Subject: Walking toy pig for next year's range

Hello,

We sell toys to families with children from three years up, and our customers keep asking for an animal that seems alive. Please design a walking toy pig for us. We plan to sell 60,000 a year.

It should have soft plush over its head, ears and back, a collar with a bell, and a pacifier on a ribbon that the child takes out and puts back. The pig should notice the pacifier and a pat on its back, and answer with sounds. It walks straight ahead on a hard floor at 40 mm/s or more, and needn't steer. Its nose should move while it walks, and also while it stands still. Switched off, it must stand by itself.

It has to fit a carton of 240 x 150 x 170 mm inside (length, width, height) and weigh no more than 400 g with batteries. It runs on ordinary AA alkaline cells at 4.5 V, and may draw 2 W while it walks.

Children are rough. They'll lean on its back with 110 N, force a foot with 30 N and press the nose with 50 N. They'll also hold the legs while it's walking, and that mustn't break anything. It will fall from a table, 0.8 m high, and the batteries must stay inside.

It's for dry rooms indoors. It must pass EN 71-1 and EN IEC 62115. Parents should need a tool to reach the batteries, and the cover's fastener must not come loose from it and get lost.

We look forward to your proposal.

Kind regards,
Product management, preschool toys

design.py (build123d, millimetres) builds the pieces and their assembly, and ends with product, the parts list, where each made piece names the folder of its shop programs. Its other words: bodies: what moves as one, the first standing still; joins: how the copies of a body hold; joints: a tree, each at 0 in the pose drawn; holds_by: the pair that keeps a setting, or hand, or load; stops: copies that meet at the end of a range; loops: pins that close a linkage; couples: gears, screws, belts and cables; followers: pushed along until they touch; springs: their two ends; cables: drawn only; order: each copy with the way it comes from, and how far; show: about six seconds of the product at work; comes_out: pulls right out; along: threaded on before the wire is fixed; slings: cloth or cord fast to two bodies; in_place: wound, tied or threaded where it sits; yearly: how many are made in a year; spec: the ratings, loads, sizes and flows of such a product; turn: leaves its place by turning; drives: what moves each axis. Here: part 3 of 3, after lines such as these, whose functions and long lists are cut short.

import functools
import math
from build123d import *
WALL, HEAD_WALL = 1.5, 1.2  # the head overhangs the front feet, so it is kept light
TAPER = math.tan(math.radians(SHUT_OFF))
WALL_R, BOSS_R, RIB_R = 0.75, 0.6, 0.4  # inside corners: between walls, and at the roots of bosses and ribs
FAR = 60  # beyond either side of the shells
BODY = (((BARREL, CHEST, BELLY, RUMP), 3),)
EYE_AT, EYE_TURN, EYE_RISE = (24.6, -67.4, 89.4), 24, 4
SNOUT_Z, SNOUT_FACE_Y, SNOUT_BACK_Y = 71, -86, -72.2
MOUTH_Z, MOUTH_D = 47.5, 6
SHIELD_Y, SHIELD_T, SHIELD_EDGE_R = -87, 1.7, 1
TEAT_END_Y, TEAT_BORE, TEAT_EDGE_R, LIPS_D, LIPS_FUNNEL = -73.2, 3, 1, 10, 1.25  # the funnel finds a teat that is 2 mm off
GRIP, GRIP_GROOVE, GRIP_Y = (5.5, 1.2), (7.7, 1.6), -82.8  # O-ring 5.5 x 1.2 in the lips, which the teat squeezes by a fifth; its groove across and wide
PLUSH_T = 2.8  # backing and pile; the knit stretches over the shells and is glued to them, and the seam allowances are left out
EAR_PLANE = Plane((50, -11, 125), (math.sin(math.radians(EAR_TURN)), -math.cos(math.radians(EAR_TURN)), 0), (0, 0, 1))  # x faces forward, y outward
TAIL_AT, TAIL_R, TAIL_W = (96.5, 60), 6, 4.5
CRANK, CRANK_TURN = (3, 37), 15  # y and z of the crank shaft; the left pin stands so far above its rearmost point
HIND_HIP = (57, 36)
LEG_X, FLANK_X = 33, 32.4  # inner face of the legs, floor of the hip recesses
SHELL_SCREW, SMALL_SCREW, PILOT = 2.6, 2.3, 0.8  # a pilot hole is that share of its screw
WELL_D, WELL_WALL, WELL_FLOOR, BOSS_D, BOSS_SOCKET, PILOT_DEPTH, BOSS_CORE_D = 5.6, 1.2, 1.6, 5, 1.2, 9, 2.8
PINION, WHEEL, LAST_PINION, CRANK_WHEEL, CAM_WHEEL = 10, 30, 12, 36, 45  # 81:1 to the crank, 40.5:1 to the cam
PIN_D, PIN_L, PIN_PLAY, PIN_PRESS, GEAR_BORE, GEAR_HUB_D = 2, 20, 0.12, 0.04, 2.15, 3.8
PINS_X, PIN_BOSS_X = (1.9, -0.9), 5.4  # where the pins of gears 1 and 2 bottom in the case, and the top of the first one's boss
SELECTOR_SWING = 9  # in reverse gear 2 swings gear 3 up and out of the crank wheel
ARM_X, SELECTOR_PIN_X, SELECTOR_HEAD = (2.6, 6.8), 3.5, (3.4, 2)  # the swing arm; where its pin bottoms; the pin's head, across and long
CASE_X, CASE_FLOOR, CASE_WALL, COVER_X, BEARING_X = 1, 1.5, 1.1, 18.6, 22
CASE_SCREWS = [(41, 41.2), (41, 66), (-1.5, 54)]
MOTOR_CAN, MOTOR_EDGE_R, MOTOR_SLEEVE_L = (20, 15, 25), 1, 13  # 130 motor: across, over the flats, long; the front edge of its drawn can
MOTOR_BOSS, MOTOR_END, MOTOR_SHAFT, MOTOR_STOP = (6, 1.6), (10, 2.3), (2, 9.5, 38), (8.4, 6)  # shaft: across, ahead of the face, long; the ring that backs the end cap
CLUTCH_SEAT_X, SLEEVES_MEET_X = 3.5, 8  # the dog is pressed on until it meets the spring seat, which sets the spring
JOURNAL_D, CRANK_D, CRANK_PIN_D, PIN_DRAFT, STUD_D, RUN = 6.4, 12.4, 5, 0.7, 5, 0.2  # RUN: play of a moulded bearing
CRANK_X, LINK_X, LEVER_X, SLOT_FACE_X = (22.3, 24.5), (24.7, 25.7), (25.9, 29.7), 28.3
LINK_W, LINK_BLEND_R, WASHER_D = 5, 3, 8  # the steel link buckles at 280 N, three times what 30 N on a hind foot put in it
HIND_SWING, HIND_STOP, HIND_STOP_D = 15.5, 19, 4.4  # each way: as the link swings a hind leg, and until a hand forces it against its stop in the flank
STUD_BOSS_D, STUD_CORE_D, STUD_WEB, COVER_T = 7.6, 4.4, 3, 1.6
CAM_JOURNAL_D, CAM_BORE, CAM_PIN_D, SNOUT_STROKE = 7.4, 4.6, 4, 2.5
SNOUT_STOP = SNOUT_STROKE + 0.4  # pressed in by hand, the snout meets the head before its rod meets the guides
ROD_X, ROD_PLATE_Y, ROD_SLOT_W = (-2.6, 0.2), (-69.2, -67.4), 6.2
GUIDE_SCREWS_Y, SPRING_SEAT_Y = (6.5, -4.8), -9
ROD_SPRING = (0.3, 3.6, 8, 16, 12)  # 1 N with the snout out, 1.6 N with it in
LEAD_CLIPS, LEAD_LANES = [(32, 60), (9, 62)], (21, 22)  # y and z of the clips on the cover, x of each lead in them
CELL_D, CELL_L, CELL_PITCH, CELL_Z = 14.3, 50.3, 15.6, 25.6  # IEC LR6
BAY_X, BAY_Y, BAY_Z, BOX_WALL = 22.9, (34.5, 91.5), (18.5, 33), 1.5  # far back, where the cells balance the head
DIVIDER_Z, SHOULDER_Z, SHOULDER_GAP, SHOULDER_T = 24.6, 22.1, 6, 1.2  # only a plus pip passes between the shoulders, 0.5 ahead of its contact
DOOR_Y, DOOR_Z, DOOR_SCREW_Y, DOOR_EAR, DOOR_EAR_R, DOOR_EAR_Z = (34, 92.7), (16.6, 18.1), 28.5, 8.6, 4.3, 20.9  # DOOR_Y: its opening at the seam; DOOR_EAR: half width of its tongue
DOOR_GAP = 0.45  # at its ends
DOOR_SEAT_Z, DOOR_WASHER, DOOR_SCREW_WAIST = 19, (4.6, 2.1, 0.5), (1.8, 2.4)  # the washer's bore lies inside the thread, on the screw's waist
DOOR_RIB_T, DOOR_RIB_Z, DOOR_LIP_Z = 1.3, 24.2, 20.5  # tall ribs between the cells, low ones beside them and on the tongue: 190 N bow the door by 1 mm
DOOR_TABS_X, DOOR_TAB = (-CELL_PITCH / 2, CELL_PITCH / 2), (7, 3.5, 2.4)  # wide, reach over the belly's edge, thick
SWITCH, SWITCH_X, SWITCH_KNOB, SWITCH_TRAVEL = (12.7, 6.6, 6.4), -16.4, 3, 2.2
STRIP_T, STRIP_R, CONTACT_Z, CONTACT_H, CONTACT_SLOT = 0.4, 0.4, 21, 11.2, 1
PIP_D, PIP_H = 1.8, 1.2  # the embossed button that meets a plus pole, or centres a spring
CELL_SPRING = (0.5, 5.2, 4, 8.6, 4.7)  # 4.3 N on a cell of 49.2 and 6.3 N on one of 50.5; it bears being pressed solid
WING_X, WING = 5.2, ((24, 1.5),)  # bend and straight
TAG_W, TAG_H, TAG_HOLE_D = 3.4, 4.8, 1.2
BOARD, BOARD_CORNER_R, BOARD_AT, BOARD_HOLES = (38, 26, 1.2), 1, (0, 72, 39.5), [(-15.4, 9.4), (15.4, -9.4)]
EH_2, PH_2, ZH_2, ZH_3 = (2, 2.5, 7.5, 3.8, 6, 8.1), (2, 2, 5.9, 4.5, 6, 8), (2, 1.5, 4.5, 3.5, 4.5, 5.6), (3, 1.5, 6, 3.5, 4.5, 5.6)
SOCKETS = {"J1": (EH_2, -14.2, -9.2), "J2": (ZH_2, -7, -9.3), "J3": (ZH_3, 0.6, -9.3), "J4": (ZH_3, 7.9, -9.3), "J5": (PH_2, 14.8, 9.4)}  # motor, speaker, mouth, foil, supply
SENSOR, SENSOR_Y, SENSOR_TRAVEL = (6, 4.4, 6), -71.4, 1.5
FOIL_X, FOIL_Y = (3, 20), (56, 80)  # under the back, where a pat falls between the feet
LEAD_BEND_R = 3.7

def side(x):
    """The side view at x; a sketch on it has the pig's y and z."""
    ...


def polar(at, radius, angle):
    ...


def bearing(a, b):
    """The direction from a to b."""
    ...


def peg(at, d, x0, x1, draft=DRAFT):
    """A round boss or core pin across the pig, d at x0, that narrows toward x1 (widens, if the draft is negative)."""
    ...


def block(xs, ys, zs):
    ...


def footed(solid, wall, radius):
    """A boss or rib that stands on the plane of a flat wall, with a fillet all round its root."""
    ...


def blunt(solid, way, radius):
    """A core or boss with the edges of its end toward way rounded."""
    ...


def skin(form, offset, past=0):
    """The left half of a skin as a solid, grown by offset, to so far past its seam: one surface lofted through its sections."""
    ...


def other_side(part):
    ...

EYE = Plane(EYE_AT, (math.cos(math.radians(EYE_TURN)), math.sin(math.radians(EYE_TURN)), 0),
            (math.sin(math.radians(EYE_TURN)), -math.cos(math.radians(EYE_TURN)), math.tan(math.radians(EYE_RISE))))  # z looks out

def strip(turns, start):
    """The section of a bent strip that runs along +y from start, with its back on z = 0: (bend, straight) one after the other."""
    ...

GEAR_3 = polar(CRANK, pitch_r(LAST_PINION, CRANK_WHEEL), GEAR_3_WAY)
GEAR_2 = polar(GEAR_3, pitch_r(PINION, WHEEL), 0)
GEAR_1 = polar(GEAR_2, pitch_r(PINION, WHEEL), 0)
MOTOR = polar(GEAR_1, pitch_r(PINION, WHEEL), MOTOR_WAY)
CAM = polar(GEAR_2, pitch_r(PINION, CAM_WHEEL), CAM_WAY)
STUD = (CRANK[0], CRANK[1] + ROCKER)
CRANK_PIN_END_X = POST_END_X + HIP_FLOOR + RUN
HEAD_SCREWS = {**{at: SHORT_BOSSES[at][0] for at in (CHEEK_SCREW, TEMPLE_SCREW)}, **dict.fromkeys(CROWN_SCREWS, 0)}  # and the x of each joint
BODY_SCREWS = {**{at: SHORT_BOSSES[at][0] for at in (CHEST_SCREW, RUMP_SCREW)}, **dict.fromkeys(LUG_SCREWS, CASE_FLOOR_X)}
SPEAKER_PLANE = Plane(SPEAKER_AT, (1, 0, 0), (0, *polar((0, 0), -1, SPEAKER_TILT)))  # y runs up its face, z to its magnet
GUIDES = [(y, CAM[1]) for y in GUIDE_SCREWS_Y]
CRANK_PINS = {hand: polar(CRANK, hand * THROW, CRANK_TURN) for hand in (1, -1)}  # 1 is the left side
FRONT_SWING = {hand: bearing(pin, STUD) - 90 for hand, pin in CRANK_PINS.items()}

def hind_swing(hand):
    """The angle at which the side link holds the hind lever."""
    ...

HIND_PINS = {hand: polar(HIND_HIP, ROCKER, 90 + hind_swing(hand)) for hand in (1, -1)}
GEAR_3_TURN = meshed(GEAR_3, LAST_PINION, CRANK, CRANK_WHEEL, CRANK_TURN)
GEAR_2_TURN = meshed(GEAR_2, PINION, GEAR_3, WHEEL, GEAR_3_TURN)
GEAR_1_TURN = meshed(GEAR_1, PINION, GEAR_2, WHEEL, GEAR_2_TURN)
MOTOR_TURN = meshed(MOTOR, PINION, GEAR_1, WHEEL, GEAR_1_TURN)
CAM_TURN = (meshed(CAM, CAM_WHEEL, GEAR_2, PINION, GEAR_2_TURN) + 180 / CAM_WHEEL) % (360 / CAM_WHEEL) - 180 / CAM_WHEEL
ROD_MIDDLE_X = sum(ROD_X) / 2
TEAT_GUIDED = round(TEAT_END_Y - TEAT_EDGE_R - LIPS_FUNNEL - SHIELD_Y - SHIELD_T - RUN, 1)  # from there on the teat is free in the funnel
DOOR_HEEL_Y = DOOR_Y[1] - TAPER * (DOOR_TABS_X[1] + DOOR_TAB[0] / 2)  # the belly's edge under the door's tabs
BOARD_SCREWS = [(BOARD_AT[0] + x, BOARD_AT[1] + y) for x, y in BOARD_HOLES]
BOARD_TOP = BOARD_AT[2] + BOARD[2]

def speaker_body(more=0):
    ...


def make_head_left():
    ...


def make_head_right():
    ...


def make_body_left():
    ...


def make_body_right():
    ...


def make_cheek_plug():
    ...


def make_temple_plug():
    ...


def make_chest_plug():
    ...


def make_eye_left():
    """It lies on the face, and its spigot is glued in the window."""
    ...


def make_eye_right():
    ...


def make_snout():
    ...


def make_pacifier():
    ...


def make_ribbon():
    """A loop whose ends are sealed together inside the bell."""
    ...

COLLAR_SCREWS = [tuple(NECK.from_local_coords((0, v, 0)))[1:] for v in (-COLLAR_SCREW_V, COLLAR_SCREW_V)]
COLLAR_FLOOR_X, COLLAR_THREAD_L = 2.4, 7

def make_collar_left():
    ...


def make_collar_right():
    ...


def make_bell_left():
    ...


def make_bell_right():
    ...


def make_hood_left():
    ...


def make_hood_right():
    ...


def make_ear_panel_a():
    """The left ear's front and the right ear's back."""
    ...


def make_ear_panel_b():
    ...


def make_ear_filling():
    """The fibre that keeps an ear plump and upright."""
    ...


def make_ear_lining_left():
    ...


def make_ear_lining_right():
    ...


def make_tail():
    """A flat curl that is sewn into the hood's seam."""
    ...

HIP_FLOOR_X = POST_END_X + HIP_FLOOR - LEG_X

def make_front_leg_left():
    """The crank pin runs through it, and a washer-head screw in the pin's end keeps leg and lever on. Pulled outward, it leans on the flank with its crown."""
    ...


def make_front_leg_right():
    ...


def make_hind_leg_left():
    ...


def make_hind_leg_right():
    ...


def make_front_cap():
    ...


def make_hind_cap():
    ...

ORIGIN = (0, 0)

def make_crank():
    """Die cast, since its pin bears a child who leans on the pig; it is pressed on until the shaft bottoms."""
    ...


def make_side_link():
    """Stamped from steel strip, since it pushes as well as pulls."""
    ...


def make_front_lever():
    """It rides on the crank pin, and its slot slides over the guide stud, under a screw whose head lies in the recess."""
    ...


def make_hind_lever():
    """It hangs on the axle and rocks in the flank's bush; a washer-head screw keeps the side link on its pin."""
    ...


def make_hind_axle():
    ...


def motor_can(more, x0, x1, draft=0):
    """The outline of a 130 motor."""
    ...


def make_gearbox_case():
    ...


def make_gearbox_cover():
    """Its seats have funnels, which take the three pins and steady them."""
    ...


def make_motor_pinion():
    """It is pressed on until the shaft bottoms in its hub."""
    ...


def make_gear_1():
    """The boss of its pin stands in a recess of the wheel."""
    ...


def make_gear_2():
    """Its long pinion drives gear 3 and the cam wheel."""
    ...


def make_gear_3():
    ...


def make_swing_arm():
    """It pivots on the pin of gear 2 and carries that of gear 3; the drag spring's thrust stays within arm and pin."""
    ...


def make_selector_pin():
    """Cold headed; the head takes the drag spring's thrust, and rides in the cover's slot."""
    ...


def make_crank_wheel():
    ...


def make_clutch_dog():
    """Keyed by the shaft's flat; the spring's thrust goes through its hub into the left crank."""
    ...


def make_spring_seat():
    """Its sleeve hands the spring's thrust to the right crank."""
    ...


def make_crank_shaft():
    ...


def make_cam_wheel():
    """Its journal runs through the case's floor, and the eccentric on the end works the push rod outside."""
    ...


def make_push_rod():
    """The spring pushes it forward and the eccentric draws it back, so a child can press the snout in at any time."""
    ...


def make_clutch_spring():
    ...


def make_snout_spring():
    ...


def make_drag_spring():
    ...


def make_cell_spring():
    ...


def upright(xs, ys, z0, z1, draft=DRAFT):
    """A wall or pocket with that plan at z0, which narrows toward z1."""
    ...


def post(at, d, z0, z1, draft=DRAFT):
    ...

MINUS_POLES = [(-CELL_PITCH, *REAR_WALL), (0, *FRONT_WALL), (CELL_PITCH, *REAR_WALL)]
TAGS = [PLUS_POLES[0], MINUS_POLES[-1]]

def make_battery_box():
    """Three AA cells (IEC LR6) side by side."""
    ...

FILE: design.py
def make_battery_door():
    """It stops the cells in a fall: ribs run from the screw's tongue to the two tabs."""
    (front, back), (low, high), t = DOOR_Y, DOOR_Z, DOOR_RIB_T / 2
    wide, reach, thick = DOOR_TAB
    tip, clear, edge = DOOR_SCREW_Y - DOOR_EAR_R, CONTACT_SLOT + SHOULDER_T + 0.6, BAY_X - 0.25
    # its ends follow the tapered edges of the belly's opening
    half = [(x, y + TAPER * x) for x, y in ((0, tip), (DOOR_EAR, tip), (DOOR_EAR, front + DOOR_GAP), (edge, front + DOOR_GAP))] + [(x, back - DOOR_GAP - TAPER * x) for x in (edge, 0)]
    ribs = [upright((x - t, x + t), (tip + 1.5, back - 2.5), high, DOOR_RIB_Z) - [block((-FAR, FAR), ys, (DOOR_LIP_Z, FAR)) for ys in ((0, BAY_Y[0] + clear + 1), (BAY_Y[1] - clear, 100))]
            for x in DOOR_TABS_X]
    ribs += [upright((hand * x - t, hand * x + t), ys, high, DOOR_LIP_Z) for hand in (1, -1)
             for x, ys in ((edge - t, (front + 3.2, back - 3.2)), (DOOR_EAR_R - 0.9, (DOOR_SCREW_Y + 1, BAY_Y[0] + 4)))]
    ribs += [upright(DOOR_TABS_X, (DOOR_SCREW_Y - 1.5 * t, DOOR_SCREW_Y + 1.5 * t), high, DOOR_LIP_Z), post((0, DOOR_SCREW_Y), 2 * DOOR_EAR_R - 0.2, high, DOOR_EAR_Z, 3)]
    with BuildPart() as door:
        with BuildSketch(Plane.XY.offset(low)) as outline:
            Polygon(*half, *((-x, y) for x, y in half[-2:0:-1]), align=None)
            fillet([v for v in outline.vertices() if abs(v.X) > 1], WALL_R)
        extrude(amount=high - low)
        add([footed(solid, Plane.XY.offset(high), RIB_R) for solid in ribs])
        extrude(outline.sketch, amount=DOOR_RIB_Z, mode=Mode.INTERSECT)
        add([block((x - wide / 2, x + wide / 2), (DOOR_HEEL_Y - 3, DOOR_HEEL_Y + reach), (high, high + thick)) for x in DOOR_TABS_X])
        add([post((0, DOOR_SCREW_Y), 5.8, low, DOOR_SEAT_Z, 2), Pos(0, DOOR_SCREW_Y, low) * Solid.make_cylinder(1.35, 5),
             post((0, DOOR_SCREW_Y), DOOR_WASHER[0] + RUN, DOOR_EAR_Z, DOOR_EAR_Z - DOOR_WASHER[2])], mode=Mode.SUBTRACT)
    return door.part


PIP_Y = CELL_Z - CONTACT_Z


def contact(middles, tag):
    """Lies on z = 0 with y toward the box's roof: an embossed button for each cell, and a wing at each end that wedges it in its slot."""
    ends = (middles[0] - WING_X, middles[-1] + WING_X)
    with BuildPart() as leaf:
        with BuildSketch():
            Rectangle(ends[1] - ends[0], CONTACT_H, align=(Align.CENTER, Align.MIN))
            if tag:
                with Locations((0, CONTACT_H + TAG_H - TAG_W / 2)):
                    Circle(TAG_W / 2)
                    Rectangle(TAG_W, TAG_H, align=(Align.CENTER, Align.MAX))
                    Circle(TAG_HOLE_D / 2, mode=Mode.SUBTRACT)
        extrude(amount=STRIP_T)
        for z, mode in ((STRIP_T, Mode.ADD), (0, Mode.SUBTRACT)):
            add([post((x, PIP_Y), PIP_D + 2 * PIP_H, z, z + PIP_H, 45) for x in middles], mode=mode)
        add([Rot(0, 0, -90 * hand) * Solid.extrude(strip(WING, ends[1]), (-hand * CONTACT_H, 0, 0)) for hand in (1, -1)])
    return leaf.part


def make_end_contact():
    return contact([0], True)


def make_twin_contact():
    return contact([-CELL_PITCH / 2, CELL_PITCH / 2], False)


def make_board():
    with BuildPart() as board:
        with BuildSketch():
            RectangleRounded(*BOARD[:2], BOARD_CORNER_R)
            with Locations(BOARD_HOLES):
                Circle(1.35, mode=Mode.SUBTRACT)
        extrude(amount=BOARD[2])
    return board.part


# ================================================================ bought pieces
def turned(*steps):
    """A round piece about z from its half section."""
    with BuildPart() as piece:
        with BuildSketch(Plane.XZ):
            Polygon(*steps, align=None)
        revolve(axis=Axis.Z)
    return piece.part


def screw(d, length, head, high, point, washer=0):
    """A pan head screw with a cross recess."""
    under = [(washer / 2, 0), (washer / 2, 0.5), (head / 2, 0.5)] if washer else [(head / 2, 0)]
    with BuildPart() as piece:
        add(turned((0, -length), (d / 2 - point * 0.5, -length), (d / 2, point - length), (d / 2, 0), *under, (head / 2, 0.58 * high), (head / 3, high), (0, high)))
        with BuildSketch(Plane.XY.offset(high)):
            Rectangle(head / 2, d / 5)
            Rectangle(d / 5, head / 2)
        extrude(amount=-0.5 * high, mode=Mode.SUBTRACT)
    return piece.part


def make_door_washer():
    across, bore, thick = DOOR_WASHER
    return turned((bore / 2, 0), (across / 2, 0), (across / 2, thick), (bore / 2, thick))


def make_door_screw():
    """Captive: its M2.5 thread is driven through the washer, which then rides on the waist."""
    waist, long = DOOR_SCREW_WAIST
    with BuildPart() as piece:
        add(screw(2.5, 6, 5, 2.1, 0.4))
        add(turned((waist / 2, 0), (2, 0), (2, -long), (waist / 2, -long)), mode=Mode.SUBTRACT)
    return piece.part


def make_lip_ring():
    bore, cord = GRIP
    with BuildPart() as ring:
        Torus((bore + cord) / 2, cord / 2)
    return ring.part


def make_motor():
    with BuildPart() as motor:
        add(blunt(motor_can(0, CASE_X, CASE_X - MOTOR_CAN[2]), (1, 0, 0), MOTOR_EDGE_R))
        add([peg(MOTOR, MOTOR_BOSS[0], CASE_X, CASE_X + MOTOR_BOSS[1], 0), peg(MOTOR, MOTOR_END[0], 0, CASE_X - MOTOR_CAN[2] - MOTOR_END[1], 0)])
        add([block((-22.5, -20.5), (MOTOR[0] + 7, MOTOR[0] + 10), (MOTOR[1] + dz - 0.2, MOTOR[1] + dz + 0.2)) for dz in (-3.5, 3.5)])  # solder tags
        add(peg(MOTOR, MOTOR_SHAFT[0] + 0.04, 5, -FAR, 0), mode=Mode.SUBTRACT)
    return motor.part


def make_motor_shaft():
    return Part() + peg(ORIGIN, MOTOR_SHAFT[0], CASE_X + MOTOR_SHAFT[1] - MOTOR_SHAFT[2], CASE_X + MOTOR_SHAFT[1], 0)


def make_power_switch():
    wide, deep, high = SWITCH
    with BuildPart() as switch:
        Box(wide, deep, high, align=(Align.CENTER, Align.CENTER, Align.MIN))
        with Locations([(x, -0.3, high) for x in (-4.7, 0, 4.7)]):
            Box(0.8, 1.2, 3.2, align=(Align.CENTER, Align.CENTER, Align.MIN))
        Box(SWITCH_KNOB + SWITCH_TRAVEL, SWITCH_KNOB + 0.1, 5, mode=Mode.SUBTRACT)
    return switch.part


def make_switch_knob():
    return Part() + block((-SWITCH_KNOB / 2, SWITCH_KNOB / 2), (-SWITCH_KNOB / 2, SWITCH_KNOB / 2), (-3, 2.45))


def make_mouth_switch():
    wide, long, high = SENSOR
    with BuildPart() as switch:
        Box(wide, long, high, align=(Align.CENTER, Align.MIN, Align.CENTER))
        add([block((x - 0.4, x + 0.4), (long - 0.8, long - 0.4), (0, high / 2 + 2.5)) for x in (-1.5, 1.5)])
        add(block((-2.05, 2.05), (0, long - 1), (-1.05, 1.05)), mode=Mode.SUBTRACT)
    return switch.part


def make_mouth_plunger():
    return Part() + block((-2, 2), (TEAT_END_Y - SENSOR_Y, SENSOR[1] - 1.3), (-1, 1))

def make_touch_foil():
    with BuildPart() as foil:
        add(skin(BODY, -WALL - 0.03) & block(FOIL_X, FOIL_Y, (60, 100)))
        add(skin(BODY, -WALL - 0.15), mode=Mode.SUBTRACT)
    return other_side(foil.part.solids().sort_by(Axis.Z)[-1])


def jst_socket(sizes):
    """The slot in one wall keys the plug."""
    _, _, wide, deep, high, _ = sizes
    with BuildPart() as socket:
        Box(wide, deep, high, align=(Align.CENTER, Align.CENTER, Align.MIN))
        with Locations((0, 0, 1.2)):
            Box(wide - 1, deep - 1, high, align=(Align.CENTER, Align.CENTER, Align.MIN), mode=Mode.SUBTRACT)
        add(block((-0.5, 0.5), (-deep / 2, 0), (2, high)), mode=Mode.SUBTRACT)
    return socket.part


def jst_plug(sizes):
    _, _, wide, deep, high, mated = sizes
    with BuildPart() as plug:
        for less, z0, z1 in ((0.96, 1.2, high), (0.1, high, mated)):
            with Locations((0, 0, z0)):
                Box(wide - less, deep - less, z1 - z0, align=(Align.CENTER, Align.CENTER, Align.MIN))
        add(block((-0.4, 0.4), (0.05 - deep / 2, 0), (2.5, high)))
    return plug.part


# ================================================================ the pig
def on_axis(at, turn=0, hand=1, x=0):
    """The place of a piece that is drawn about x for the left side; on the right it is turned end for end."""
    return Pos(x, *at) * Rot(turn, 0, 0) * Rot(0, 0, 90 - 90 * hand)


def along_x(x, at, way=1):
    """The place of a piece that is drawn about z."""
    return Pos(x, *at) * Rot(0, 90 * way, 0)


def on_wall(x, y, way):
    """The place of a contact on an end wall of the bay."""
    return Location(Plane((x, y, CONTACT_Z), (-way, 0, 0), (0, way, 0)))


def pointing_back(x, y, z, way=1):
    return Pos(x, y, z) * Rot(-90 * way, 0, 0)


if __name__ == "__main__":
    hip = {hand: on_axis(CRANK_PINS[hand], FRONT_SWING[hand], x=hand * LEG_X) for hand in (1, -1)}
    haunch = {hand: on_axis(HIND_HIP, hind_swing(hand), x=hand * LEG_X) for hand in (1, -1)}
    turned_round = {1: Pos(), -1: Rot(0, 0, 180)}
    right_ear = Location(Plane((-EAR_PLANE.origin.X, EAR_PLANE.origin.Y, EAR_PLANE.origin.Z), (EAR_PLANE.x_dir.X, -EAR_PLANE.x_dir.Y, 0), (0, 0, 1)))
    right_eye = Location(Plane((-EYE_AT[0], *EYE_AT[1:]), (EYE.x_dir.X, -EYE.x_dir.Y, 0), (-EYE.z_dir.X, EYE.z_dir.Y, EYE.z_dir.Z)))
    ear_a, ear_b, filling, front_cap, hind_cap = make_ear_panel_a(), make_ear_panel_b(), make_ear_filling(), make_front_cap(), make_hind_cap()
    crank, link, front_lever, hind_lever = make_crank(), make_side_link(), make_front_lever(), make_hind_lever()
    end_contact, twin_contact, cell_spring, zh3_socket, zh3_plug = make_end_contact(), make_twin_contact(), make_cell_spring(), jst_socket(ZH_3), jst_plug(ZH_3)
    shell_screw, case_screw, small_screw = screw(SHELL_SCREW, 8, 4.9, 2.16, 2.08), screw(SMALL_SCREW, 8, 4.4, 1.91, 1.84), screw(SMALL_SCREW, 6, 4.4, 1.91, 1.84)
    washer_screw = screw(SMALL_SCREW, 5, 4.4, 1.91, 1.84, washer=WASHER_D)
    pin = turned((0, 0), (0.8, 0), (1, 0.2), (1, PIN_L - 0.2), (0.8, PIN_L), (0, PIN_L))
    cell = turned((0, 0), (6.75, 0), (CELL_D / 2, 0.5), (CELL_D / 2, 48.6), (6.75, 49.1), (2.55, 49.1), (2.55, CELL_L), (0, CELL_L))
    on_board = {name: Pos(BOARD_AT[0] + x, BOARD_AT[1] + y, BOARD_TOP) for name, (_, x, y) in SOCKETS.items()}
    seat = BOSS_SOCKET + WELL_FLOOR

    assembly = Compound(children=[
        Pos() * make_body_right(),  # Body right-1
        Pos() * make_body_left(),  # Body left-1
        Pos() * make_head_right(),  # Head right-1
        Pos() * make_head_left(),  # Head left-1
        *[along_x(seat + joint, at) * shell_screw for at, joint in BODY_SCREWS.items()],  # Body screw
        *[along_x(seat + joint, at) * shell_screw for at, joint in HEAD_SCREWS.items()],  # Head screw
        Pos() * make_cheek_plug(),  # Cheek plug-1
        Pos() * make_temple_plug(),  # Temple plug-1
        Pos() * make_chest_plug(),  # Chest plug-1
        EYE.location * make_eye_left(),  # Eye left-1
        right_eye * make_eye_right(),  # Eye right-1
        Pos() * make_snout(),  # Snout-1
        Pos() * make_pacifier(),  # Pacifier-1
        pointing_back(0, GRIP_Y, MOUTH_Z) * make_lip_ring(),  # Lip ring-1
        Pos() * (Part() + make_ribbon()),  # Ribbon-1
        Pos() * make_collar_left(),  # Collar left-1
        Pos() * make_collar_right(),  # Collar right-1
        *[along_x(COLLAR_FLOOR_X, at) * case_screw for at in COLLAR_SCREWS],  # Collar screw
        Pos() * make_bell_left(),  # Bell left-1
        Pos() * make_bell_right(),  # Bell right-1
        Pos() * make_hood_left(),  # Hood left-1
        Pos() * make_hood_right(),  # Hood right-1
        *[place * ear_a for place in (EAR_PLANE.location, right_ear)],  # Ear panel A
        *[place * ear_b for place in (EAR_PLANE.location, right_ear)],  # Ear panel B
        *[place * filling for place in (EAR_PLANE.location, right_ear)],  # Ear filling
        EAR_PLANE.location * make_ear_lining_left(),  # Ear lining left-1
        right_ear * make_ear_lining_right(),  # Ear lining right-1
        side(-PLUSH_T / 2).location * Pos(TAIL_AT) * make_tail(),  # Tail-1
        hip[1] * make_front_leg_left(),  # Front leg left-1
        hip[-1] * make_front_leg_right(),  # Front leg right-1
        haunch[1] * make_hind_leg_left(),  # Hind leg left-1
        haunch[-1] * make_hind_leg_right(),  # Hind leg right-1
        *[hip[hand] * turned_round[hand] * front_cap for hand in (1, -1)],  # Front cap
        *[haunch[hand] * turned_round[hand] * hind_cap for hand in (1, -1)],  # Hind cap
        *[along_x(hand * CRANK_PIN_END_X, CRANK_PINS[hand], hand) * washer_screw for hand in (1, -1)],  # Crank screw
        *[haunch[hand] * along_x(hand * HIP_FLOOR_X, ORIGIN, hand) * shell_screw for hand in (1, -1)],  # Leg screw
        *[on_axis(CRANK, CRANK_TURN, hand) * crank for hand in (1, -1)],  # Crank
        *[on_axis(CRANK_PINS[hand], bearing(CRANK_PINS[hand], HIND_PINS[hand]), x=(hand - 1) * sum(LINK_X) / 2) * link for hand in (1, -1)],  # Side link
        *[on_axis(CRANK_PINS[hand], FRONT_SWING[hand], hand) * front_lever for hand in (1, -1)],  # Front lever
        *[on_axis(HIND_HIP, hind_swing(hand), hand) * hind_lever for hand in (1, -1)],  # Hind lever
        *[along_x(hand * (LINK_X[0] - RUN), HIND_PINS[hand], -hand) * washer_screw for hand in (1, -1)],  # Link screw
        *[along_x(hand * (SLOT_FACE_X + RUN), STUD, hand) * washer_screw for hand in (1, -1)],  # Stud screw
        on_axis(HIND_HIP) * make_hind_axle(),  # Hind axle-1
        Pos() * make_gearbox_case(),  # Gearbox case-1
        Pos() * make_gearbox_cover(),  # Gearbox cover-1
        *[along_x(COVER_X + COVER_T, at) * case_screw for at in CASE_SCREWS],  # Gearbox screw
        Pos() * make_motor(),  # Motor-1
        on_axis(MOTOR) * make_motor_shaft(),  # Motor shaft-1
        on_axis(MOTOR, MOTOR_TURN) * make_motor_pinion(),  # Motor pinion-1
        *[along_x(x, at) * pin for at, x in zip((GEAR_1, GEAR_2), PINS_X)],  # Gear pin
        on_axis(GEAR_2) * make_swing_arm(),  # Swing arm-1
        along_x(SELECTOR_PIN_X, GEAR_3) * make_selector_pin(),  # Selector pin-1
        along_x(ARM_X[1], GEAR_3) * make_drag_spring(),  # Drag spring-1
        on_axis(GEAR_1, GEAR_1_TURN) * make_gear_1(),  # First gear-1
        on_axis(GEAR_2, GEAR_2_TURN) * make_gear_2(),  # Second gear-1
        on_axis(GEAR_3, GEAR_3_TURN) * make_gear_3(),  # Selector gear-1
        on_axis(CRANK, CRANK_TURN) * make_crank_wheel(),  # Crank wheel-1
        on_axis(CRANK, CRANK_TURN) * make_clutch_dog(),  # Clutch dog-1
        on_axis(CRANK, CRANK_TURN) * make_spring_seat(),  # Spring seat-1
        on_axis(CRANK, CRANK_TURN) * make_crank_shaft(),  # Crank shaft-1
        along_x(CLUTCH_SEAT_X, CRANK) * make_clutch_spring(),  # Clutch spring-1
        on_axis(CAM, CAM_TURN) * make_cam_wheel(),  # Cam wheel-1
        Pos() * make_push_rod(),  # Push rod-1
        pointing_back(ROD_MIDDLE_X, SPRING_SEAT_Y - ROD_SPRING[4], CAM[1]) * make_snout_spring(),  # Snout spring-1
        *[along_x(ROD_X[0] - RUN, at, -1) * washer_screw for at in GUIDES],  # Guide screw
        pointing_back(0, ROD_PLATE_Y[1], SNOUT_Z) * case_screw,  # Snout screw-1
        Pos() * make_battery_box(),  # Battery box-1
        Pos() * make_battery_door(),  # Battery door-1
        Pos(0, DOOR_SCREW_Y, DOOR_EAR_Z) * Rot(180, 0, 0) * turned((1.25, 0), (1.75, 0), (1.75, -4), (1.25, -4)),  # Door insert-1
        Pos(0, DOOR_SCREW_Y, DOOR_EAR_Z - DOOR_WASHER[2]) * make_door_washer(),  # Door washer-1
        Pos(0, DOOR_SCREW_Y, DOOR_SEAT_Z) * Rot(180, 0, 0) * make_door_screw(),  # Door screw-1
        *[on_wall(*tag) * end_contact for tag in TAGS],  # End contact
        *[on_wall(-x / 2, y, way) * twin_contact for x, y, way in TAGS],  # Twin contact
        *[pointing_back(x, y + way * STRIP_T, CELL_Z, way) * cell_spring for x, y, way in MINUS_POLES],  # Cell spring
        *[pointing_back(x, y + way * (STRIP_T + CELL_SPRING[4]), CELL_Z, way) * cell for x, y, way in MINUS_POLES],  # Cell
        Pos(SWITCH_X, DOOR_SCREW_Y, BAY_Z[0]) * make_power_switch(),  # Power switch-1
        Pos(SWITCH_X - SWITCH_TRAVEL / 2, DOOR_SCREW_Y, BAY_Z[0]) * make_switch_knob(),  # Switch knob-1
        Pos(BOARD_AT) * make_board(),  # Board-1
        *[Pos(*at, BOARD_TOP) * small_screw for at in BOARD_SCREWS],  # Board screw
        on_board["J1"] * jst_socket(EH_2),  # EH socket-1
        on_board["J1"] * jst_plug(EH_2),  # EH plug-1
        on_board["J2"] * jst_socket(ZH_2),  # ZH2 socket-1
        on_board["J2"] * jst_plug(ZH_2),  # ZH2 plug-1
        *[on_board[name] * zh3_socket for name in ("J3", "J4")],  # ZH3 socket
        *[on_board[name] * zh3_plug for name in ("J3", "J4")],  # ZH3 plug
        on_board["J5"] * jst_socket(PH_2),  # Socket-1
        on_board["J5"] * jst_plug(PH_2),  # Plug-1
        SPEAKER_PLANE.location * (Part() + speaker_body()),  # Speaker-1
        Pos(0, SENSOR_Y, MOUTH_Z) * make_mouth_switch(),  # Mouth switch-1
        Pos(0, SENSOR_Y, MOUTH_Z) * make_mouth_plunger(),  # Mouth plunger-1
        Pos() * make_touch_foil(),  # Touch foil-1
    ])


PINK, PLUSH, WHITE = "#ecbcc0 plastic", "#e6cfd0 fabric", "#f1eee6 plastic"
MADE = {
    **dict.fromkeys(["Body right", "Body left", "Head right", "Head left", "Cheek plug", "Temple plug", "Chest plug", "Snout", "Front leg left", "Front leg right",
                     "Hind leg left", "Hind leg right", "Front cap", "Hind cap", "Battery door"], ("ABS", PINK)),
    **dict.fromkeys(["Eye left", "Eye right"], ("ABS", "#1b1412 plastic")),  # rim, iris and highlights are printed
    **dict.fromkeys(["Collar left", "Collar right"], ("PP", "#a79bdc plastic")),
    **dict.fromkeys(["Bell left", "Bell right"], ("ABS", "#eb9c22 plastic")),
    "Pacifier": ("ABS", "#f2f0f2 plastic"),
    **dict.fromkeys(["Hood left", "Hood right", "Ear panel A", "Ear panel B", "Tail"], ("fabric", PLUSH)),
    **dict.fromkeys(["Ear lining left", "Ear lining right"], ("fabric", "#e06c78 fabric")),
    **dict.fromkeys(["Gearbox case", "Gearbox cover"], ("acetal (POM)", "#e6dcb4 plastic")),  # they are the bearings of cranks and cam wheel
    **dict.fromkeys(["Battery box", "Push rod"], ("ABS", WHITE)),
    "Crank": ("zinc", "zinc"),
    **dict.fromkeys(["Motor pinion", "Second gear", "Crank wheel", "Hind lever", "Spring seat"], ("acetal (POM)", WHITE)),
    **dict.fromkeys(["First gear", "Selector gear", "Cam wheel", "Clutch dog", "Swing arm"], ("PA6", "#e2dcc8 plastic")),
    "Front lever": ("PA6", "#4a3020 plastic"),
    "Side link": ("steel DC01", "zinc steel"),
    "Selector pin": ("cold-heading steel C10C", "nickel"),
    "Hind axle": ("stainless steel 304", "stainless steel"),
    "Crank shaft": ("alloy steel 42CrMo4", "nickel"),
    **dict.fromkeys(["Clutch spring", "Snout spring", "Drag spring"], ("stainless steel 304", "stainless steel")),
    "Cell spring": ("spring steel", "nickel"),
    **dict.fromkeys(["End contact", "Twin contact"], ("brass C260", "nickel")),
    "Board": ("FR4", "green"),
}
MOTOR_NAME, SWITCH_NAME, SENSOR_NAME = "brushed DC motor, size 130, 4.5 V 1.2 W, 7500 rpm, knurled shaft, 100 nF across its tags", "slide switch SS12D10, 3 A", "detector switch 6 x 6, 0.3 N, 50 mA"
BOUGHT = {
    **dict.fromkeys(["Body screw", "Head screw", "Leg screw"], {"bought": "TAPPING 2.6x8"}),
    **dict.fromkeys(["Collar screw", "Gearbox screw", "Snout screw"], {"bought": "TAPPING 2.3x8"}),
    "Board screw": {"bought": "TAPPING 2.3x6"},
    **dict.fromkeys(["Guide screw", "Link screw", "Stud screw", "Crank screw"],
                    {"bought": "washer-head tapping screw 2.3 x 5", "material": "steel", "finish": "zinc steel", "grams": 0.45,
                     "threads": [{"male": True, "d": SMALL_SCREW, "pitch": -1, "from": [0, 0, 0], "to": [0, 0, -5]}]}),
    "Door washer": {"bought": "screw-retaining washer M2.5, nylon, bore 2.1", "material": "PA6", "finish": WHITE, "grams": 0.01, "flexible": True},
    "Lip ring": {"bought": "ORING 5.5x1.2", "material": "silicone", "finish": "#ecbcc0 rubber"},
    "Door screw": {"bought": "captive pan head screw M2.5 x 6, waist 1.8", "material": "steel", "finish": "zinc steel", "grams": 0.45,
                   "threads": [{"male": True, "d": 2.5, "pitch": 0.45, "from": [0, 0, -DOOR_SCREW_WAIST[1]], "to": [0, 0, -6]}]},
    "Door insert": {"bought": "INSERT M2.5x4"},
    "Gear pin": {"bought": "ISO2338 2x20"},
    "Cell": {"bought": "CELL AA", "grams": 23},
    "Motor": {"bought": MOTOR_NAME, "material": "steel", "finish": "zinc steel", "grams": 14},
    "Motor shaft": {"bought": MOTOR_NAME, "material": "steel", "finish": "steel", "grams": 0.9},
    "Power switch": {"bought": SWITCH_NAME, "material": "steel", "finish": "zinc steel", "grams": 1.2},
    "Switch knob": {"bought": SWITCH_NAME, "material": "PA6", "finish": "black plastic", "grams": 0.1},
    "Mouth switch": {"bought": SENSOR_NAME, "material": "PA6", "finish": "black plastic", "grams": 0.3},
    "Mouth plunger": {"bought": SENSOR_NAME, "material": "PA6", "finish": WHITE, "grams": 0.05},
    "Speaker": {"bought": "speaker 27 mm, 16 ohm 0.5 W", "material": "steel", "finish": "black plastic", "grams": 5},
    "Touch foil": {"bought": "self-adhesive copper foil tape", "material": "copper", "finish": "copper", "grams": 0.3, "flexible": True},
    "Socket": {"bought": "JST B2B-PH-K socket, 2 A", "material": "PA6", "finish": WHITE, "grams": 0.2},
    "Plug": {"bought": "JST PHR-2 plug, 2 A", "material": "PA6", "finish": WHITE, "grams": 0.15},
    "EH socket": {"bought": "JST B2B-EH-A socket, 3 A", "material": "PA6", "finish": WHITE, "grams": 0.2},
    "EH plug": {"bought": "JST EHR-2 plug, 3 A", "material": "PA6", "finish": WHITE, "grams": 0.2},
    "ZH2 socket": {"bought": "JST B2B-ZR socket, 1 A", "material": "PA6", "finish": WHITE, "grams": 0.1},
    "ZH2 plug": {"bought": "JST ZHR-2 plug, 1 A", "material": "PA6", "finish": WHITE, "grams": 0.07},
    "ZH3 socket": {"bought": "JST B3B-ZR socket, 1 A", "material": "PA6", "finish": WHITE, "grams": 0.12},
    "ZH3 plug": {"bought": "JST ZHR-3 plug, 1 A", "material": "PA6", "finish": WHITE, "grams": 0.08},
    "Ear filling": {"bought": "polyester fibre filling", "material": "fabric", "finish": "#f4f4f6 fabric", "grams": 0.3},
    "Ribbon": {"bought": "polyester ribbon 4 mm", "material": "fabric", "finish": "#f4f4f6 fabric", "grams": 0.2},
}
X, Y, Z = [1, 0, 0], [0, 1, 0], [0, 0, 1]
LEFT, RIGHT, AHEAD, BELOW = X, [-1, 0, 0], [0, -1, 0], [0, 0, -1]
SPRUNG_CONTACTS = ["Twin contact-2", "Twin contact-1", "End contact-2"]  # at the three minus poles
SOCKET_COPIES = ["EH socket-1", "ZH2 socket-1", "ZH3 socket-1", "ZH3 socket-2", "Socket-1"]  # J1 to J5
PLUG_COPIES = ["EH plug-1", "ZH2 plug-1", "ZH3 plug-1", "ZH3 plug-2", "Plug-1"]
SIDES = [(1, "left", 1), (-1, "right", 2)]  # hand, its name, the number of its copies


def copies(name, count):
    return [f"{name}-{k + 1}" for k in range(count)]


def put(names, way, travel):
    return {"put": [names] if isinstance(names, str) else names, "from": way, "travel": travel}


def hinge(name, on, moves, at, x):
    return {"name": name, "type": "hinge", "on": on, "moves": moves, "at": [x, *at], "axis": X}


def lead(colour, *points, d=0.9):
    return {"d": d, "finish": f"{colour} plastic", "through": [["frame", list(p), list(way)] for p, way in points]}


def plugged(name, pole):
    """Where a lead leaves its plug; pole -1 is pin 1, and 1 the last pin."""
    (poles, pitch, *_, mated), x, y = SOCKETS[name]
    return (BOARD_AT[0] + x + pole * pitch * (poles - 1) / 2, BOARD_AT[1] + y, BOARD_TOP + mated), Z


def into_supply(pole):
    """Up behind the board, and over into the supply's plug."""
    (x, y, z), _ = plugged("J5", pole)
    return *(((x, *polar((y + LEAD_BEND_R, z + 1.5), LEAD_BEND_R, a)), (0, *polar(ORIGIN, 1, a + 90))) for a in range(0, 181, 45)), ((x, y, z), BELOW)


def through_neck(pole, x):
    """From the mouth's plug along the cover, through its clips and the neck, well to the left of the push rod."""
    lane = LEAD_LANES[pole < 0]
    return (plugged("J3", pole), ((11 + pole, 57 - pole, 60), (1, -0.7, 0.1)), ((lane, 45, 60), AHEAD), *(((lane, *at), AHEAD) for at in LEAD_CLIPS), ((lane - 1, -14, 62), (-0.2, -1, 0)),
            ((x + 7, -48, 55), (-0.4, -1, -0.2)), ((x, SENSOR_Y + SENSOR[1] - 0.4, MOUTH_Z + 4.9), AHEAD))


def slack_loop(name, pole):
    """Up from a plug and over to the rear, so that the plug can be lifted clear of the open body."""
    (x, y, z), _ = plugged(name, pole)
    return plugged(name, pole), ((x, y + 4, z + 6), Y), ((x, y + 12, z + 11), Z), ((x, y + 6, z + 17), AHEAD)


MOTOR_TAGS = [(-21.5, MOTOR[0] + 10, MOTOR[1] + dz) for dz in (3.5, -3.5)]
SWITCH_PINS = [(SWITCH_X + dx, DOOR_SCREW_Y - 0.3, BAY_Z[0] + SWITCH[2] + 3.2) for dx in (0, -4.7)]
TAG_Z, BESIDE_BOX = CONTACT_Z + CONTACT_H + TAG_H, -BAY_X - BOX_WALL - 0.9
LEADS = [
    lead("red", ((TAGS[0][0], BAY_Y[0], TAG_Z - TAG_W / 2), (0, -1, 0.15)), (SWITCH_PINS[0], BELOW)),
    lead("red", (SWITCH_PINS[1], (-0.6, -0.3, 1)), ((BESIDE_BOX - 1, 27.5, 28.5), (-0.3, 0, -1)), ((BESIDE_BOX, 36, 22.5), Y), ((BESIDE_BOX, 79, 22.5), Y), ((BESIDE_BOX, 86, 30.5), Z),
         ((BESIDE_BOX, 86.2, 33.2), Z), ((-20.8, 87, 37.6), X), ((8, 87.5, 37.4), X), ((12.8, 88.4, 42.4), Z), *into_supply(-1)),
    lead("black", ((TAGS[1][0], BAY_Y[1] - 0.2, TAG_Z - 0.5), (0, -0.3, 1)), *into_supply(1)),
    lead("red", *slack_loop("J1", -1), ((-19.5, 55, 61), (-0.3, -1, -0.4)), (MOTOR_TAGS[0], AHEAD)),
    lead("black", *slack_loop("J1", 1), ((-17.5, 55, 57), (-0.4, -1, -0.8)), (MOTOR_TAGS[1], (-0.3, -1, -0.3))),
    *[lead("yellow", plugged("J2", pole), ((-8 + pole, 73, 58), Y), (tuple(SPEAKER_PLANE.from_local_coords((-9, -2 * pole, 2.9))), (0, 1, -0.2))) for pole in (-1, 1)],
    *[lead("blue", *through_neck(pole, -1.5 * pole)) for pole in (-1, 1)],
    lead("white", plugged("J4", -1), ((2, 66, 62), (-0.6, 0.2, 1)), ((-6, 68, 74), (-0.3, 0, 1))),
]

product = {
    "name": "Walking toy piglet",
    "yearly": 60000,
    "pieces": {**{name: {"folder": name.lower().replace(" ", "_"), "material": material, "finish": finish} for name, (material, finish) in MADE.items()}, **BOUGHT},
    "bodies": {
        "frame": ["Body right-1"],
        # The crank wheel turns with the shaft only until the clutch slips
        "crank": ["Crank shaft-1", "Crank wheel-1", "Clutch dog-1", "Spring seat-1", "Clutch spring-1", *copies("Crank", 2), *copies("Crank screw", 2)],
        "selector": ["Swing arm-1", "Selector pin-1", "Drag spring-1"],
        "selector gear": ["Selector gear-1"],
        "second gear": ["Second gear-1"],
        "first gear": ["First gear-1"],
        "rotor": ["Motor shaft-1", "Motor pinion-1"],
        "cam": ["Cam wheel-1"],
        "snout": ["Push rod-1", "Snout-1", "Snout screw-1"],
        **{f"{s} front leg": [f"Front lever-{k}", f"Front leg {s}-1", f"Front cap-{k}"] for _, s, k in SIDES},
        **{f"{s} hind leg": [f"Hind lever-{k}", f"Hind leg {s}-1", f"Leg screw-{k}", f"Hind cap-{k}", f"Link screw-{k}"] for _, s, k in SIDES},
        **{f"{s} link": [f"Side link-{k}"] for _, s, k in SIDES},
        "pacifier": ["Pacifier-1"],
        "plunger": ["Mouth plunger-1"],
        "knob": ["Switch knob-1"],
    },
    "joins": [
        *[[name, "Crank shaft-1", "press"] for name in ("Crank-1", "Crank-2", "Clutch dog-1", "Spring seat-1")],
        ["Motor pinion-1", "Motor shaft-1", "press"],
        ["Door insert-1", "Battery box-1", "press"],  # knurled, and pressed in hot
        *[[pin, "Gearbox case-1", "press"] for pin in copies("Gear pin", 2)],
        ["Selector pin-1", "Swing arm-1", "press"],
        *[[f"Cell spring-{k}", contact, "solder"] for k, contact in enumerate(SPRUNG_CONTACTS, 1)],
        *[[socket, "Board-1", "solder"] for socket in SOCKET_COPIES],
        *[[plug, socket, "press"] for plug, socket in zip(PLUG_COPIES, SOCKET_COPIES)],  # held by the friction ramps of the socket
        *[[f"{end} cap-{k}", f"{end} leg {s}-1", "glue"] for end in ("Front", "Hind") for _, s, k in SIDES],
        ["Cheek plug-1", "Head left-1", "glue"], ["Temple plug-1", "Head left-1", "glue"], ["Chest plug-1", "Body left-1", "glue"],
        *[[f"Eye {s}-1", f"Head {s}-1", "glue"] for _, s, _ in SIDES],
        ["Bell left-1", "Bell right-1", "glue"],
        ["Touch foil-1", "Body right-1", "glue"],
        ["Hood left-1", "Hood right-1", "sew"], ["Tail-1", "Hood left-1", "sew"], ["Tail-1", "Hood right-1", "sew"],
        *[[f"Hood {s}-1", f"{part} {s}-1", "glue"] for _, s, _ in SIDES for part in ("Head", "Body")],
        *[[f"Ear panel {p}-{k}", f"Hood {s}-1", "sew"] for _, s, k in SIDES for p in "AB"],
        *[[f"Ear panel A-{k}", f"Ear panel B-{k}", "sew"] for k in (1, 2)],
        ["Ear lining left-1", "Ear panel A-1", "sew"], ["Ear lining right-1", "Ear panel B-2", "sew"],
    ],
    "joints": [
        hinge("stride", "frame", "crank", CRANK, 0),
        {**hinge("selector", "frame", "selector", GEAR_2, sum(ARM_X) / 2), "axis": RIGHT, "range": [0, SELECTOR_SWING]},
        hinge("selector gear", "selector", "selector gear", GEAR_3, 10),
        hinge("second gear", "frame", "second gear", GEAR_2, 10),
        hinge("first gear", "frame", "first gear", GEAR_1, 7),
        hinge("rotor", "frame", "rotor", MOTOR, 0),
        hinge("cam", "frame", "cam", CAM, 10),
        {"name": "snout", "type": "slide", "on": "frame", "moves": "snout", "at": [ROD_MIDDLE_X, *GUIDES[1]], "axis": Y, "range": [0, SNOUT_STOP]},
        # The crank pin turns all round in its lever; the stud holds the leg to 15 degrees each way from the body
        *[hinge(f"{s} front hip", "crank", f"{s} front leg", CRANK_PINS[hand], hand * LEVER_X[1]) for hand, s, _ in SIDES],
        *[hinge(f"{s} link", "crank", f"{s} link", CRANK_PINS[hand], hand * sum(LINK_X) / 2) for hand, s, _ in SIDES],
        *[{**hinge(f"{s} hind hip", "frame", f"{s} hind leg", HIND_HIP, hand * FLANK_X), "range": [way * HIND_SWING - hind_swing(hand) for way in (-1, 1)]} for hand, s, _ in SIDES],
        {"name": "pacifier", "type": "slide", "on": "frame", "moves": "pacifier", "at": [0, SHIELD_Y + 6, MOUTH_Z], "axis": AHEAD, "range": [0, TEAT_GUIDED], "comes_out": True,
         "holds_by": ["Pacifier-1", "Lip ring-1"]},
        {"name": "mouth", "type": "slide", "on": "frame", "moves": "plunger", "at": [0, SENSOR_Y + 1, MOUTH_Z], "axis": AHEAD, "range": [0, SENSOR_TRAVEL]},
        {"name": "power", "type": "slide", "on": "frame", "moves": "knob", "at": [SWITCH_X, DOOR_SCREW_Y, BAY_Z[0] + 1], "axis": X, "range": [0, SWITCH_TRAVEL],
         "holds_by": ["Switch knob-1", "Power switch-1"]},
    ],
    "stops": [{"joint": "selector", "at": at, "between": ["Selector pin-1", "Gearbox cover-1"]} for at in (0, SELECTOR_SWING)]
    + [{"joint": "pacifier", "at": 0, "between": ["Pacifier-1", "Head left-1"]}, {"joint": "snout", "at": SNOUT_STOP, "between": ["Snout-1", "Head left-1"]}]
    + [{"joint": "power", "at": at, "between": ["Switch knob-1", "Power switch-1"]} for at in (0, SWITCH_TRAVEL)],
    "loops": [
        *[{"between": [f"{s} front leg", "frame"], "type": "slot", "at": [hand * (LEVER_X[0] + SLOT_FACE_X) / 2, *STUD], "axis": X, "along": [0, *polar(ORIGIN, 1, 90 + FRONT_SWING[hand])]} for hand, s, _ in SIDES],
        *[{"between": [f"{s} link", f"{s} hind leg"], "at": [hand * sum(LINK_X) / 2, *HIND_PINS[hand]], "axis": X} for hand, s, _ in SIDES],
    ],
    "couples": [
        # In reverse the selector gear swings up and out of the crank wheel, its drag keeps it there, and only the cam turns
        {"follows": "selector gear", "drive": "stride", "ratio": -CRANK_WHEEL / LAST_PINION, "between": ["Selector gear-1", "Crank wheel-1"]},
        {"follows": "second gear", "drive": "selector gear", "ratio": -WHEEL / PINION, "between": ["Second gear-1", "Selector gear-1"]},
        {"follows": "first gear", "drive": "second gear", "ratio": -WHEEL / PINION, "between": ["First gear-1", "Second gear-1"]},
        {"follows": "rotor", "drive": "first gear", "ratio": -WHEEL / PINION, "between": ["Motor pinion-1", "First gear-1"]},
        {"follows": "cam", "drive": "second gear", "ratio": -PINION / CAM_WHEEL, "between": ["Cam wheel-1", "Second gear-1"]},
    ],
    "followers": [{"joint": "snout", "between": ["Push rod-1", "Cam wheel-1"], "toward": -1}, {"joint": "mouth", "between": ["Mouth plunger-1", "Pacifier-1"], "toward": 1}],
    "springs": [{"copy": "Snout spring-1", "from": ["snout", [ROD_MIDDLE_X, SPRING_SEAT_Y - ROD_SPRING[4], CAM[1]]], "to": ["frame", [ROD_MIDDLE_X, SPRING_SEAT_Y, CAM[1]]]}],
    "slings": [["Ribbon-1", "frame", "pacifier"]],  # a slack loop through bell and ring, fast to neither
    # Rated: 1 N mm through 81:1 and four meshes of 0.87; the clutch sets the peak. Walking takes half of that, at 7500 rpm: 93 strides a minute, 50 to 65 mm a second.
    "drives": [{"joint": "stride", "by": ["Motor-1", "Motor shaft-1"], "rated": 0.046, "peak": 0.08, "speed": 555}],
    # It stands without power: the centre of mass lies 19 mm behind the crank shaft and 53 mm high
    # One rail: 4.5 V from three AA cells, 0.3 A walking and 0.9 A with the motor held, through the slide switch to J5 (PH, 2 A), the polarity switch Q8 and a 1.1 A resettable fuse. Leads are 28 AWG.
    # Motor: bridge Q1 to Q6, J1 (EH, 3 A), red and black. U1 reads the shunt R9 and stops a held motor; F2, which holds 0.35 A and trips at 0.7 A, backs it up.
    # U5 gives 3 V to controller and sound memory, and 2.9 V while the motor starts on cells of 1.2 V. Speaker: Q7, J2 (ZH, 1 A), yellow pair. Mouth switch: input of controller U1, J3 (ZH, three-way), blue pair.
    # Touch foil: touch input of U1, J4 (as J3), white. No brake, encoder or stop button: the slide switch cuts everything.
    "cables": LEADS,
    "order": [
        {"group": "nose", "steps": [{"put": ["Snout-1"]}, put("Push rod-1", Y, 10), put("Snout screw-1", Y, 12), put("Snout spring-1", Y, 4)]},
        {"group": "clutch", "steps": [{"put": ["Crank shaft-1"]}, put("Spring seat-1", RIGHT, 34), put("Clutch spring-1", LEFT, 24), put("Crank wheel-1", LEFT, 15), put("Clutch dog-1", LEFT, 18)]},
        {"group": "selector", "steps": [{"put": ["Selector pin-1"]}, put("Selector gear-1", RIGHT, 15), put("Drag spring-1", RIGHT, 8)]},
        *[{"group": f"{s} linkage", "steps": [{"put": [f"Hind lever-{k}"]}, put(f"Side link-{k}", [-hand, 0, 0], 6), put(f"Link screw-{k}", [-hand, 0, 0], 8)]} for hand, s, k in SIDES],
        {"group": "door", "steps": [{"put": ["Battery door-1"]}, put("Door washer-1", Z, 4)]},
        {"group": "gearbox", "steps": [
            {"put": ["Gearbox case-1"]}, put(copies("Gear pin", 2), LEFT, 20), put(["Motor-1", "Motor shaft-1"], RIGHT, 26), put("Motor pinion-1", LEFT, 18),
            put("First gear-1", LEFT, 20), put("Swing arm-1", LEFT, 18), put("Second gear-1", LEFT, 18), put("@selector", LEFT, 18), put("Cam wheel-1", LEFT, 24), put("@clutch", LEFT, 45),
            put("Gearbox cover-1", LEFT, 16), put(copies("Gearbox screw", 3), LEFT, 12), put("Crank-1", LEFT, 14), put("Crank-2", RIGHT, 14), put("Hind axle-1", LEFT, 55),
            put("@nose", RIGHT, 60), put(copies("Guide screw", 2), RIGHT, 10),
            put("@right linkage", RIGHT, 22), put("Front lever-2", RIGHT, 22), put("Stud screw-2", RIGHT, 8)]},
        *[{"group": f"sprung contact {k}", "steps": [{"put": [contact]}, put(f"Cell spring-{k}", [0, way, 0], 4)]} for k, (contact, (_, _, way)) in enumerate(zip(SPRUNG_CONTACTS, MINUS_POLES), 1)],
        {"group": "board", "steps": [{"put": ["Board-1"]}, put(SOCKET_COPIES, Z, 5)]},
        {"group": "supply", "steps": [
            {"put": ["Battery box-1"]}, put("Door insert-1", BELOW, 8), *[put(name, BELOW, 22) for name in ("End contact-1", "@sprung contact 1", "@sprung contact 2", "@sprung contact 3")],
            put(["Power switch-1", "Switch knob-1"], BELOW, 12), put("@board", Z, 10), put(copies("Board screw", 2), Z, 10), put(PLUG_COPIES[-1], Z, 8)]},
        {"group": "right head", "steps": [{"put": ["Head right-1"]}, put("Lip ring-1", LEFT, 8), put(["Mouth switch-1", "Mouth plunger-1"], LEFT, 8)]},
        {"group": "hood", "steps": [
            {"put": ["Hood right-1"]}, put("Hood left-1", LEFT, 10), put("Tail-1", Y, 10),
            *[put(f"{name}", [hand, 0, 0.5], 20) for hand, names in ((1, ["Ear panel B-1", "Ear filling-1", "Ear panel A-1"]), (-1, ["Ear panel A-2", "Ear filling-2", "Ear panel B-2"])) for name in names],
            *[put(f"Ear lining {s}-1", [hand * EAR_PLANE.x_dir.X, EAR_PLANE.x_dir.Y, 0], 15) for hand, s, _ in SIDES]]},

        # Motor, speaker, mouth switch and foil come with their leads and plugs, which go into the board while body and head still lie open
        {"put": ["Body right-1"]}, put("Touch foil-1", LEFT, 24), put("@gearbox", LEFT, 60), put("@supply", LEFT, 62), put("Speaker-1", LEFT, 18),
        put("@right head", RIGHT, 40), {"put": PLUG_COPIES[:-1], "path": [[0, 0, 8], [65, 0, 0]]}, put("@left linkage", LEFT, 22), put("Front lever-1", LEFT, 22), put("Stud screw-1", LEFT, 8),
        put("Body left-1", LEFT, 50), put(copies("Body screw", 4), LEFT, 45), put("Head left-1", LEFT, 55), put(copies("Head screw", 4), LEFT, 85),
        put("Collar right-1", RIGHT, 45), put("Collar left-1", LEFT, 45), put(copies("Collar screw", 2), LEFT, 45), put("Bell right-1", RIGHT, 25), put("Bell left-1", LEFT, 25),
        *[put(names, [hand, 0, 0], 20) for hand, s, k in SIDES
          for names in ([f"Front leg {s}-1", f"Hind leg {s}-1"], [f"Crank screw-{k}", f"Leg screw-{k}"], [f"Front cap-{k}", f"Hind cap-{k}"])],
        put(["Cheek plug-1", "Temple plug-1", "Chest plug-1"], LEFT, 30),
        *[put(f"Eye {s}-1", [hand * EYE.z_dir.X, EYE.z_dir.Y, EYE.z_dir.Z], 15) for hand, s, _ in SIDES],
        put("@hood", [0, 0.3, 1], 110),
        put(copies("Cell", 3), BELOW, 20),
        {"put": ["@door"], "turn": {"at": [0, DOOR_HEEL_Y, DOOR_Z[1]], "axis": X, "angle": 9}, "path": [[0, -3.8, -0.6], [0, 0, -15]]},
        put("Door screw-1", BELOW, 12), put("Pacifier-1", AHEAD, 20), {"put": ["Ribbon-1"], "in_place": "threaded"},
    ],
    "show": [
        {"move": {"pacifier": TEAT_GUIDED}, "seconds": 0.7},
        {"move": {"stride": 1440}, "seconds": 4.4, "steady": True},
        {"move": {"pacifier": 0}, "seconds": 0.7},
    ],
    "spec": {
        "grams": 320,
        "size": [None, None, 150], "volts": 4.5, "watts": 2,
        "work": [{"drive": "stride", "by": "motor", "out": "left hind hip", "travel": 30, "newtons": 20, "rated": 46},
                 {"drive": "stride", "by": "motor", "out": "snout", "travel": SNOUT_STROKE, "newtons": 1, "rated": 46}],
        # A child leans on its back, forces a foot round, and presses the snout against its stop
        "loads": [{"on": "Body left-1", "newtons": 110, "way": BELOW, "at": [2, 36, 78]}, {"joint": "left front hip", "newtons": 30}, {"joint": "left hind hip", "newtons": 30},
                  {"on": "Snout-1", "newtons": 50, "way": Y, "at": [0, SNOUT_FACE_Y, SNOUT_Z]}],
    },
}
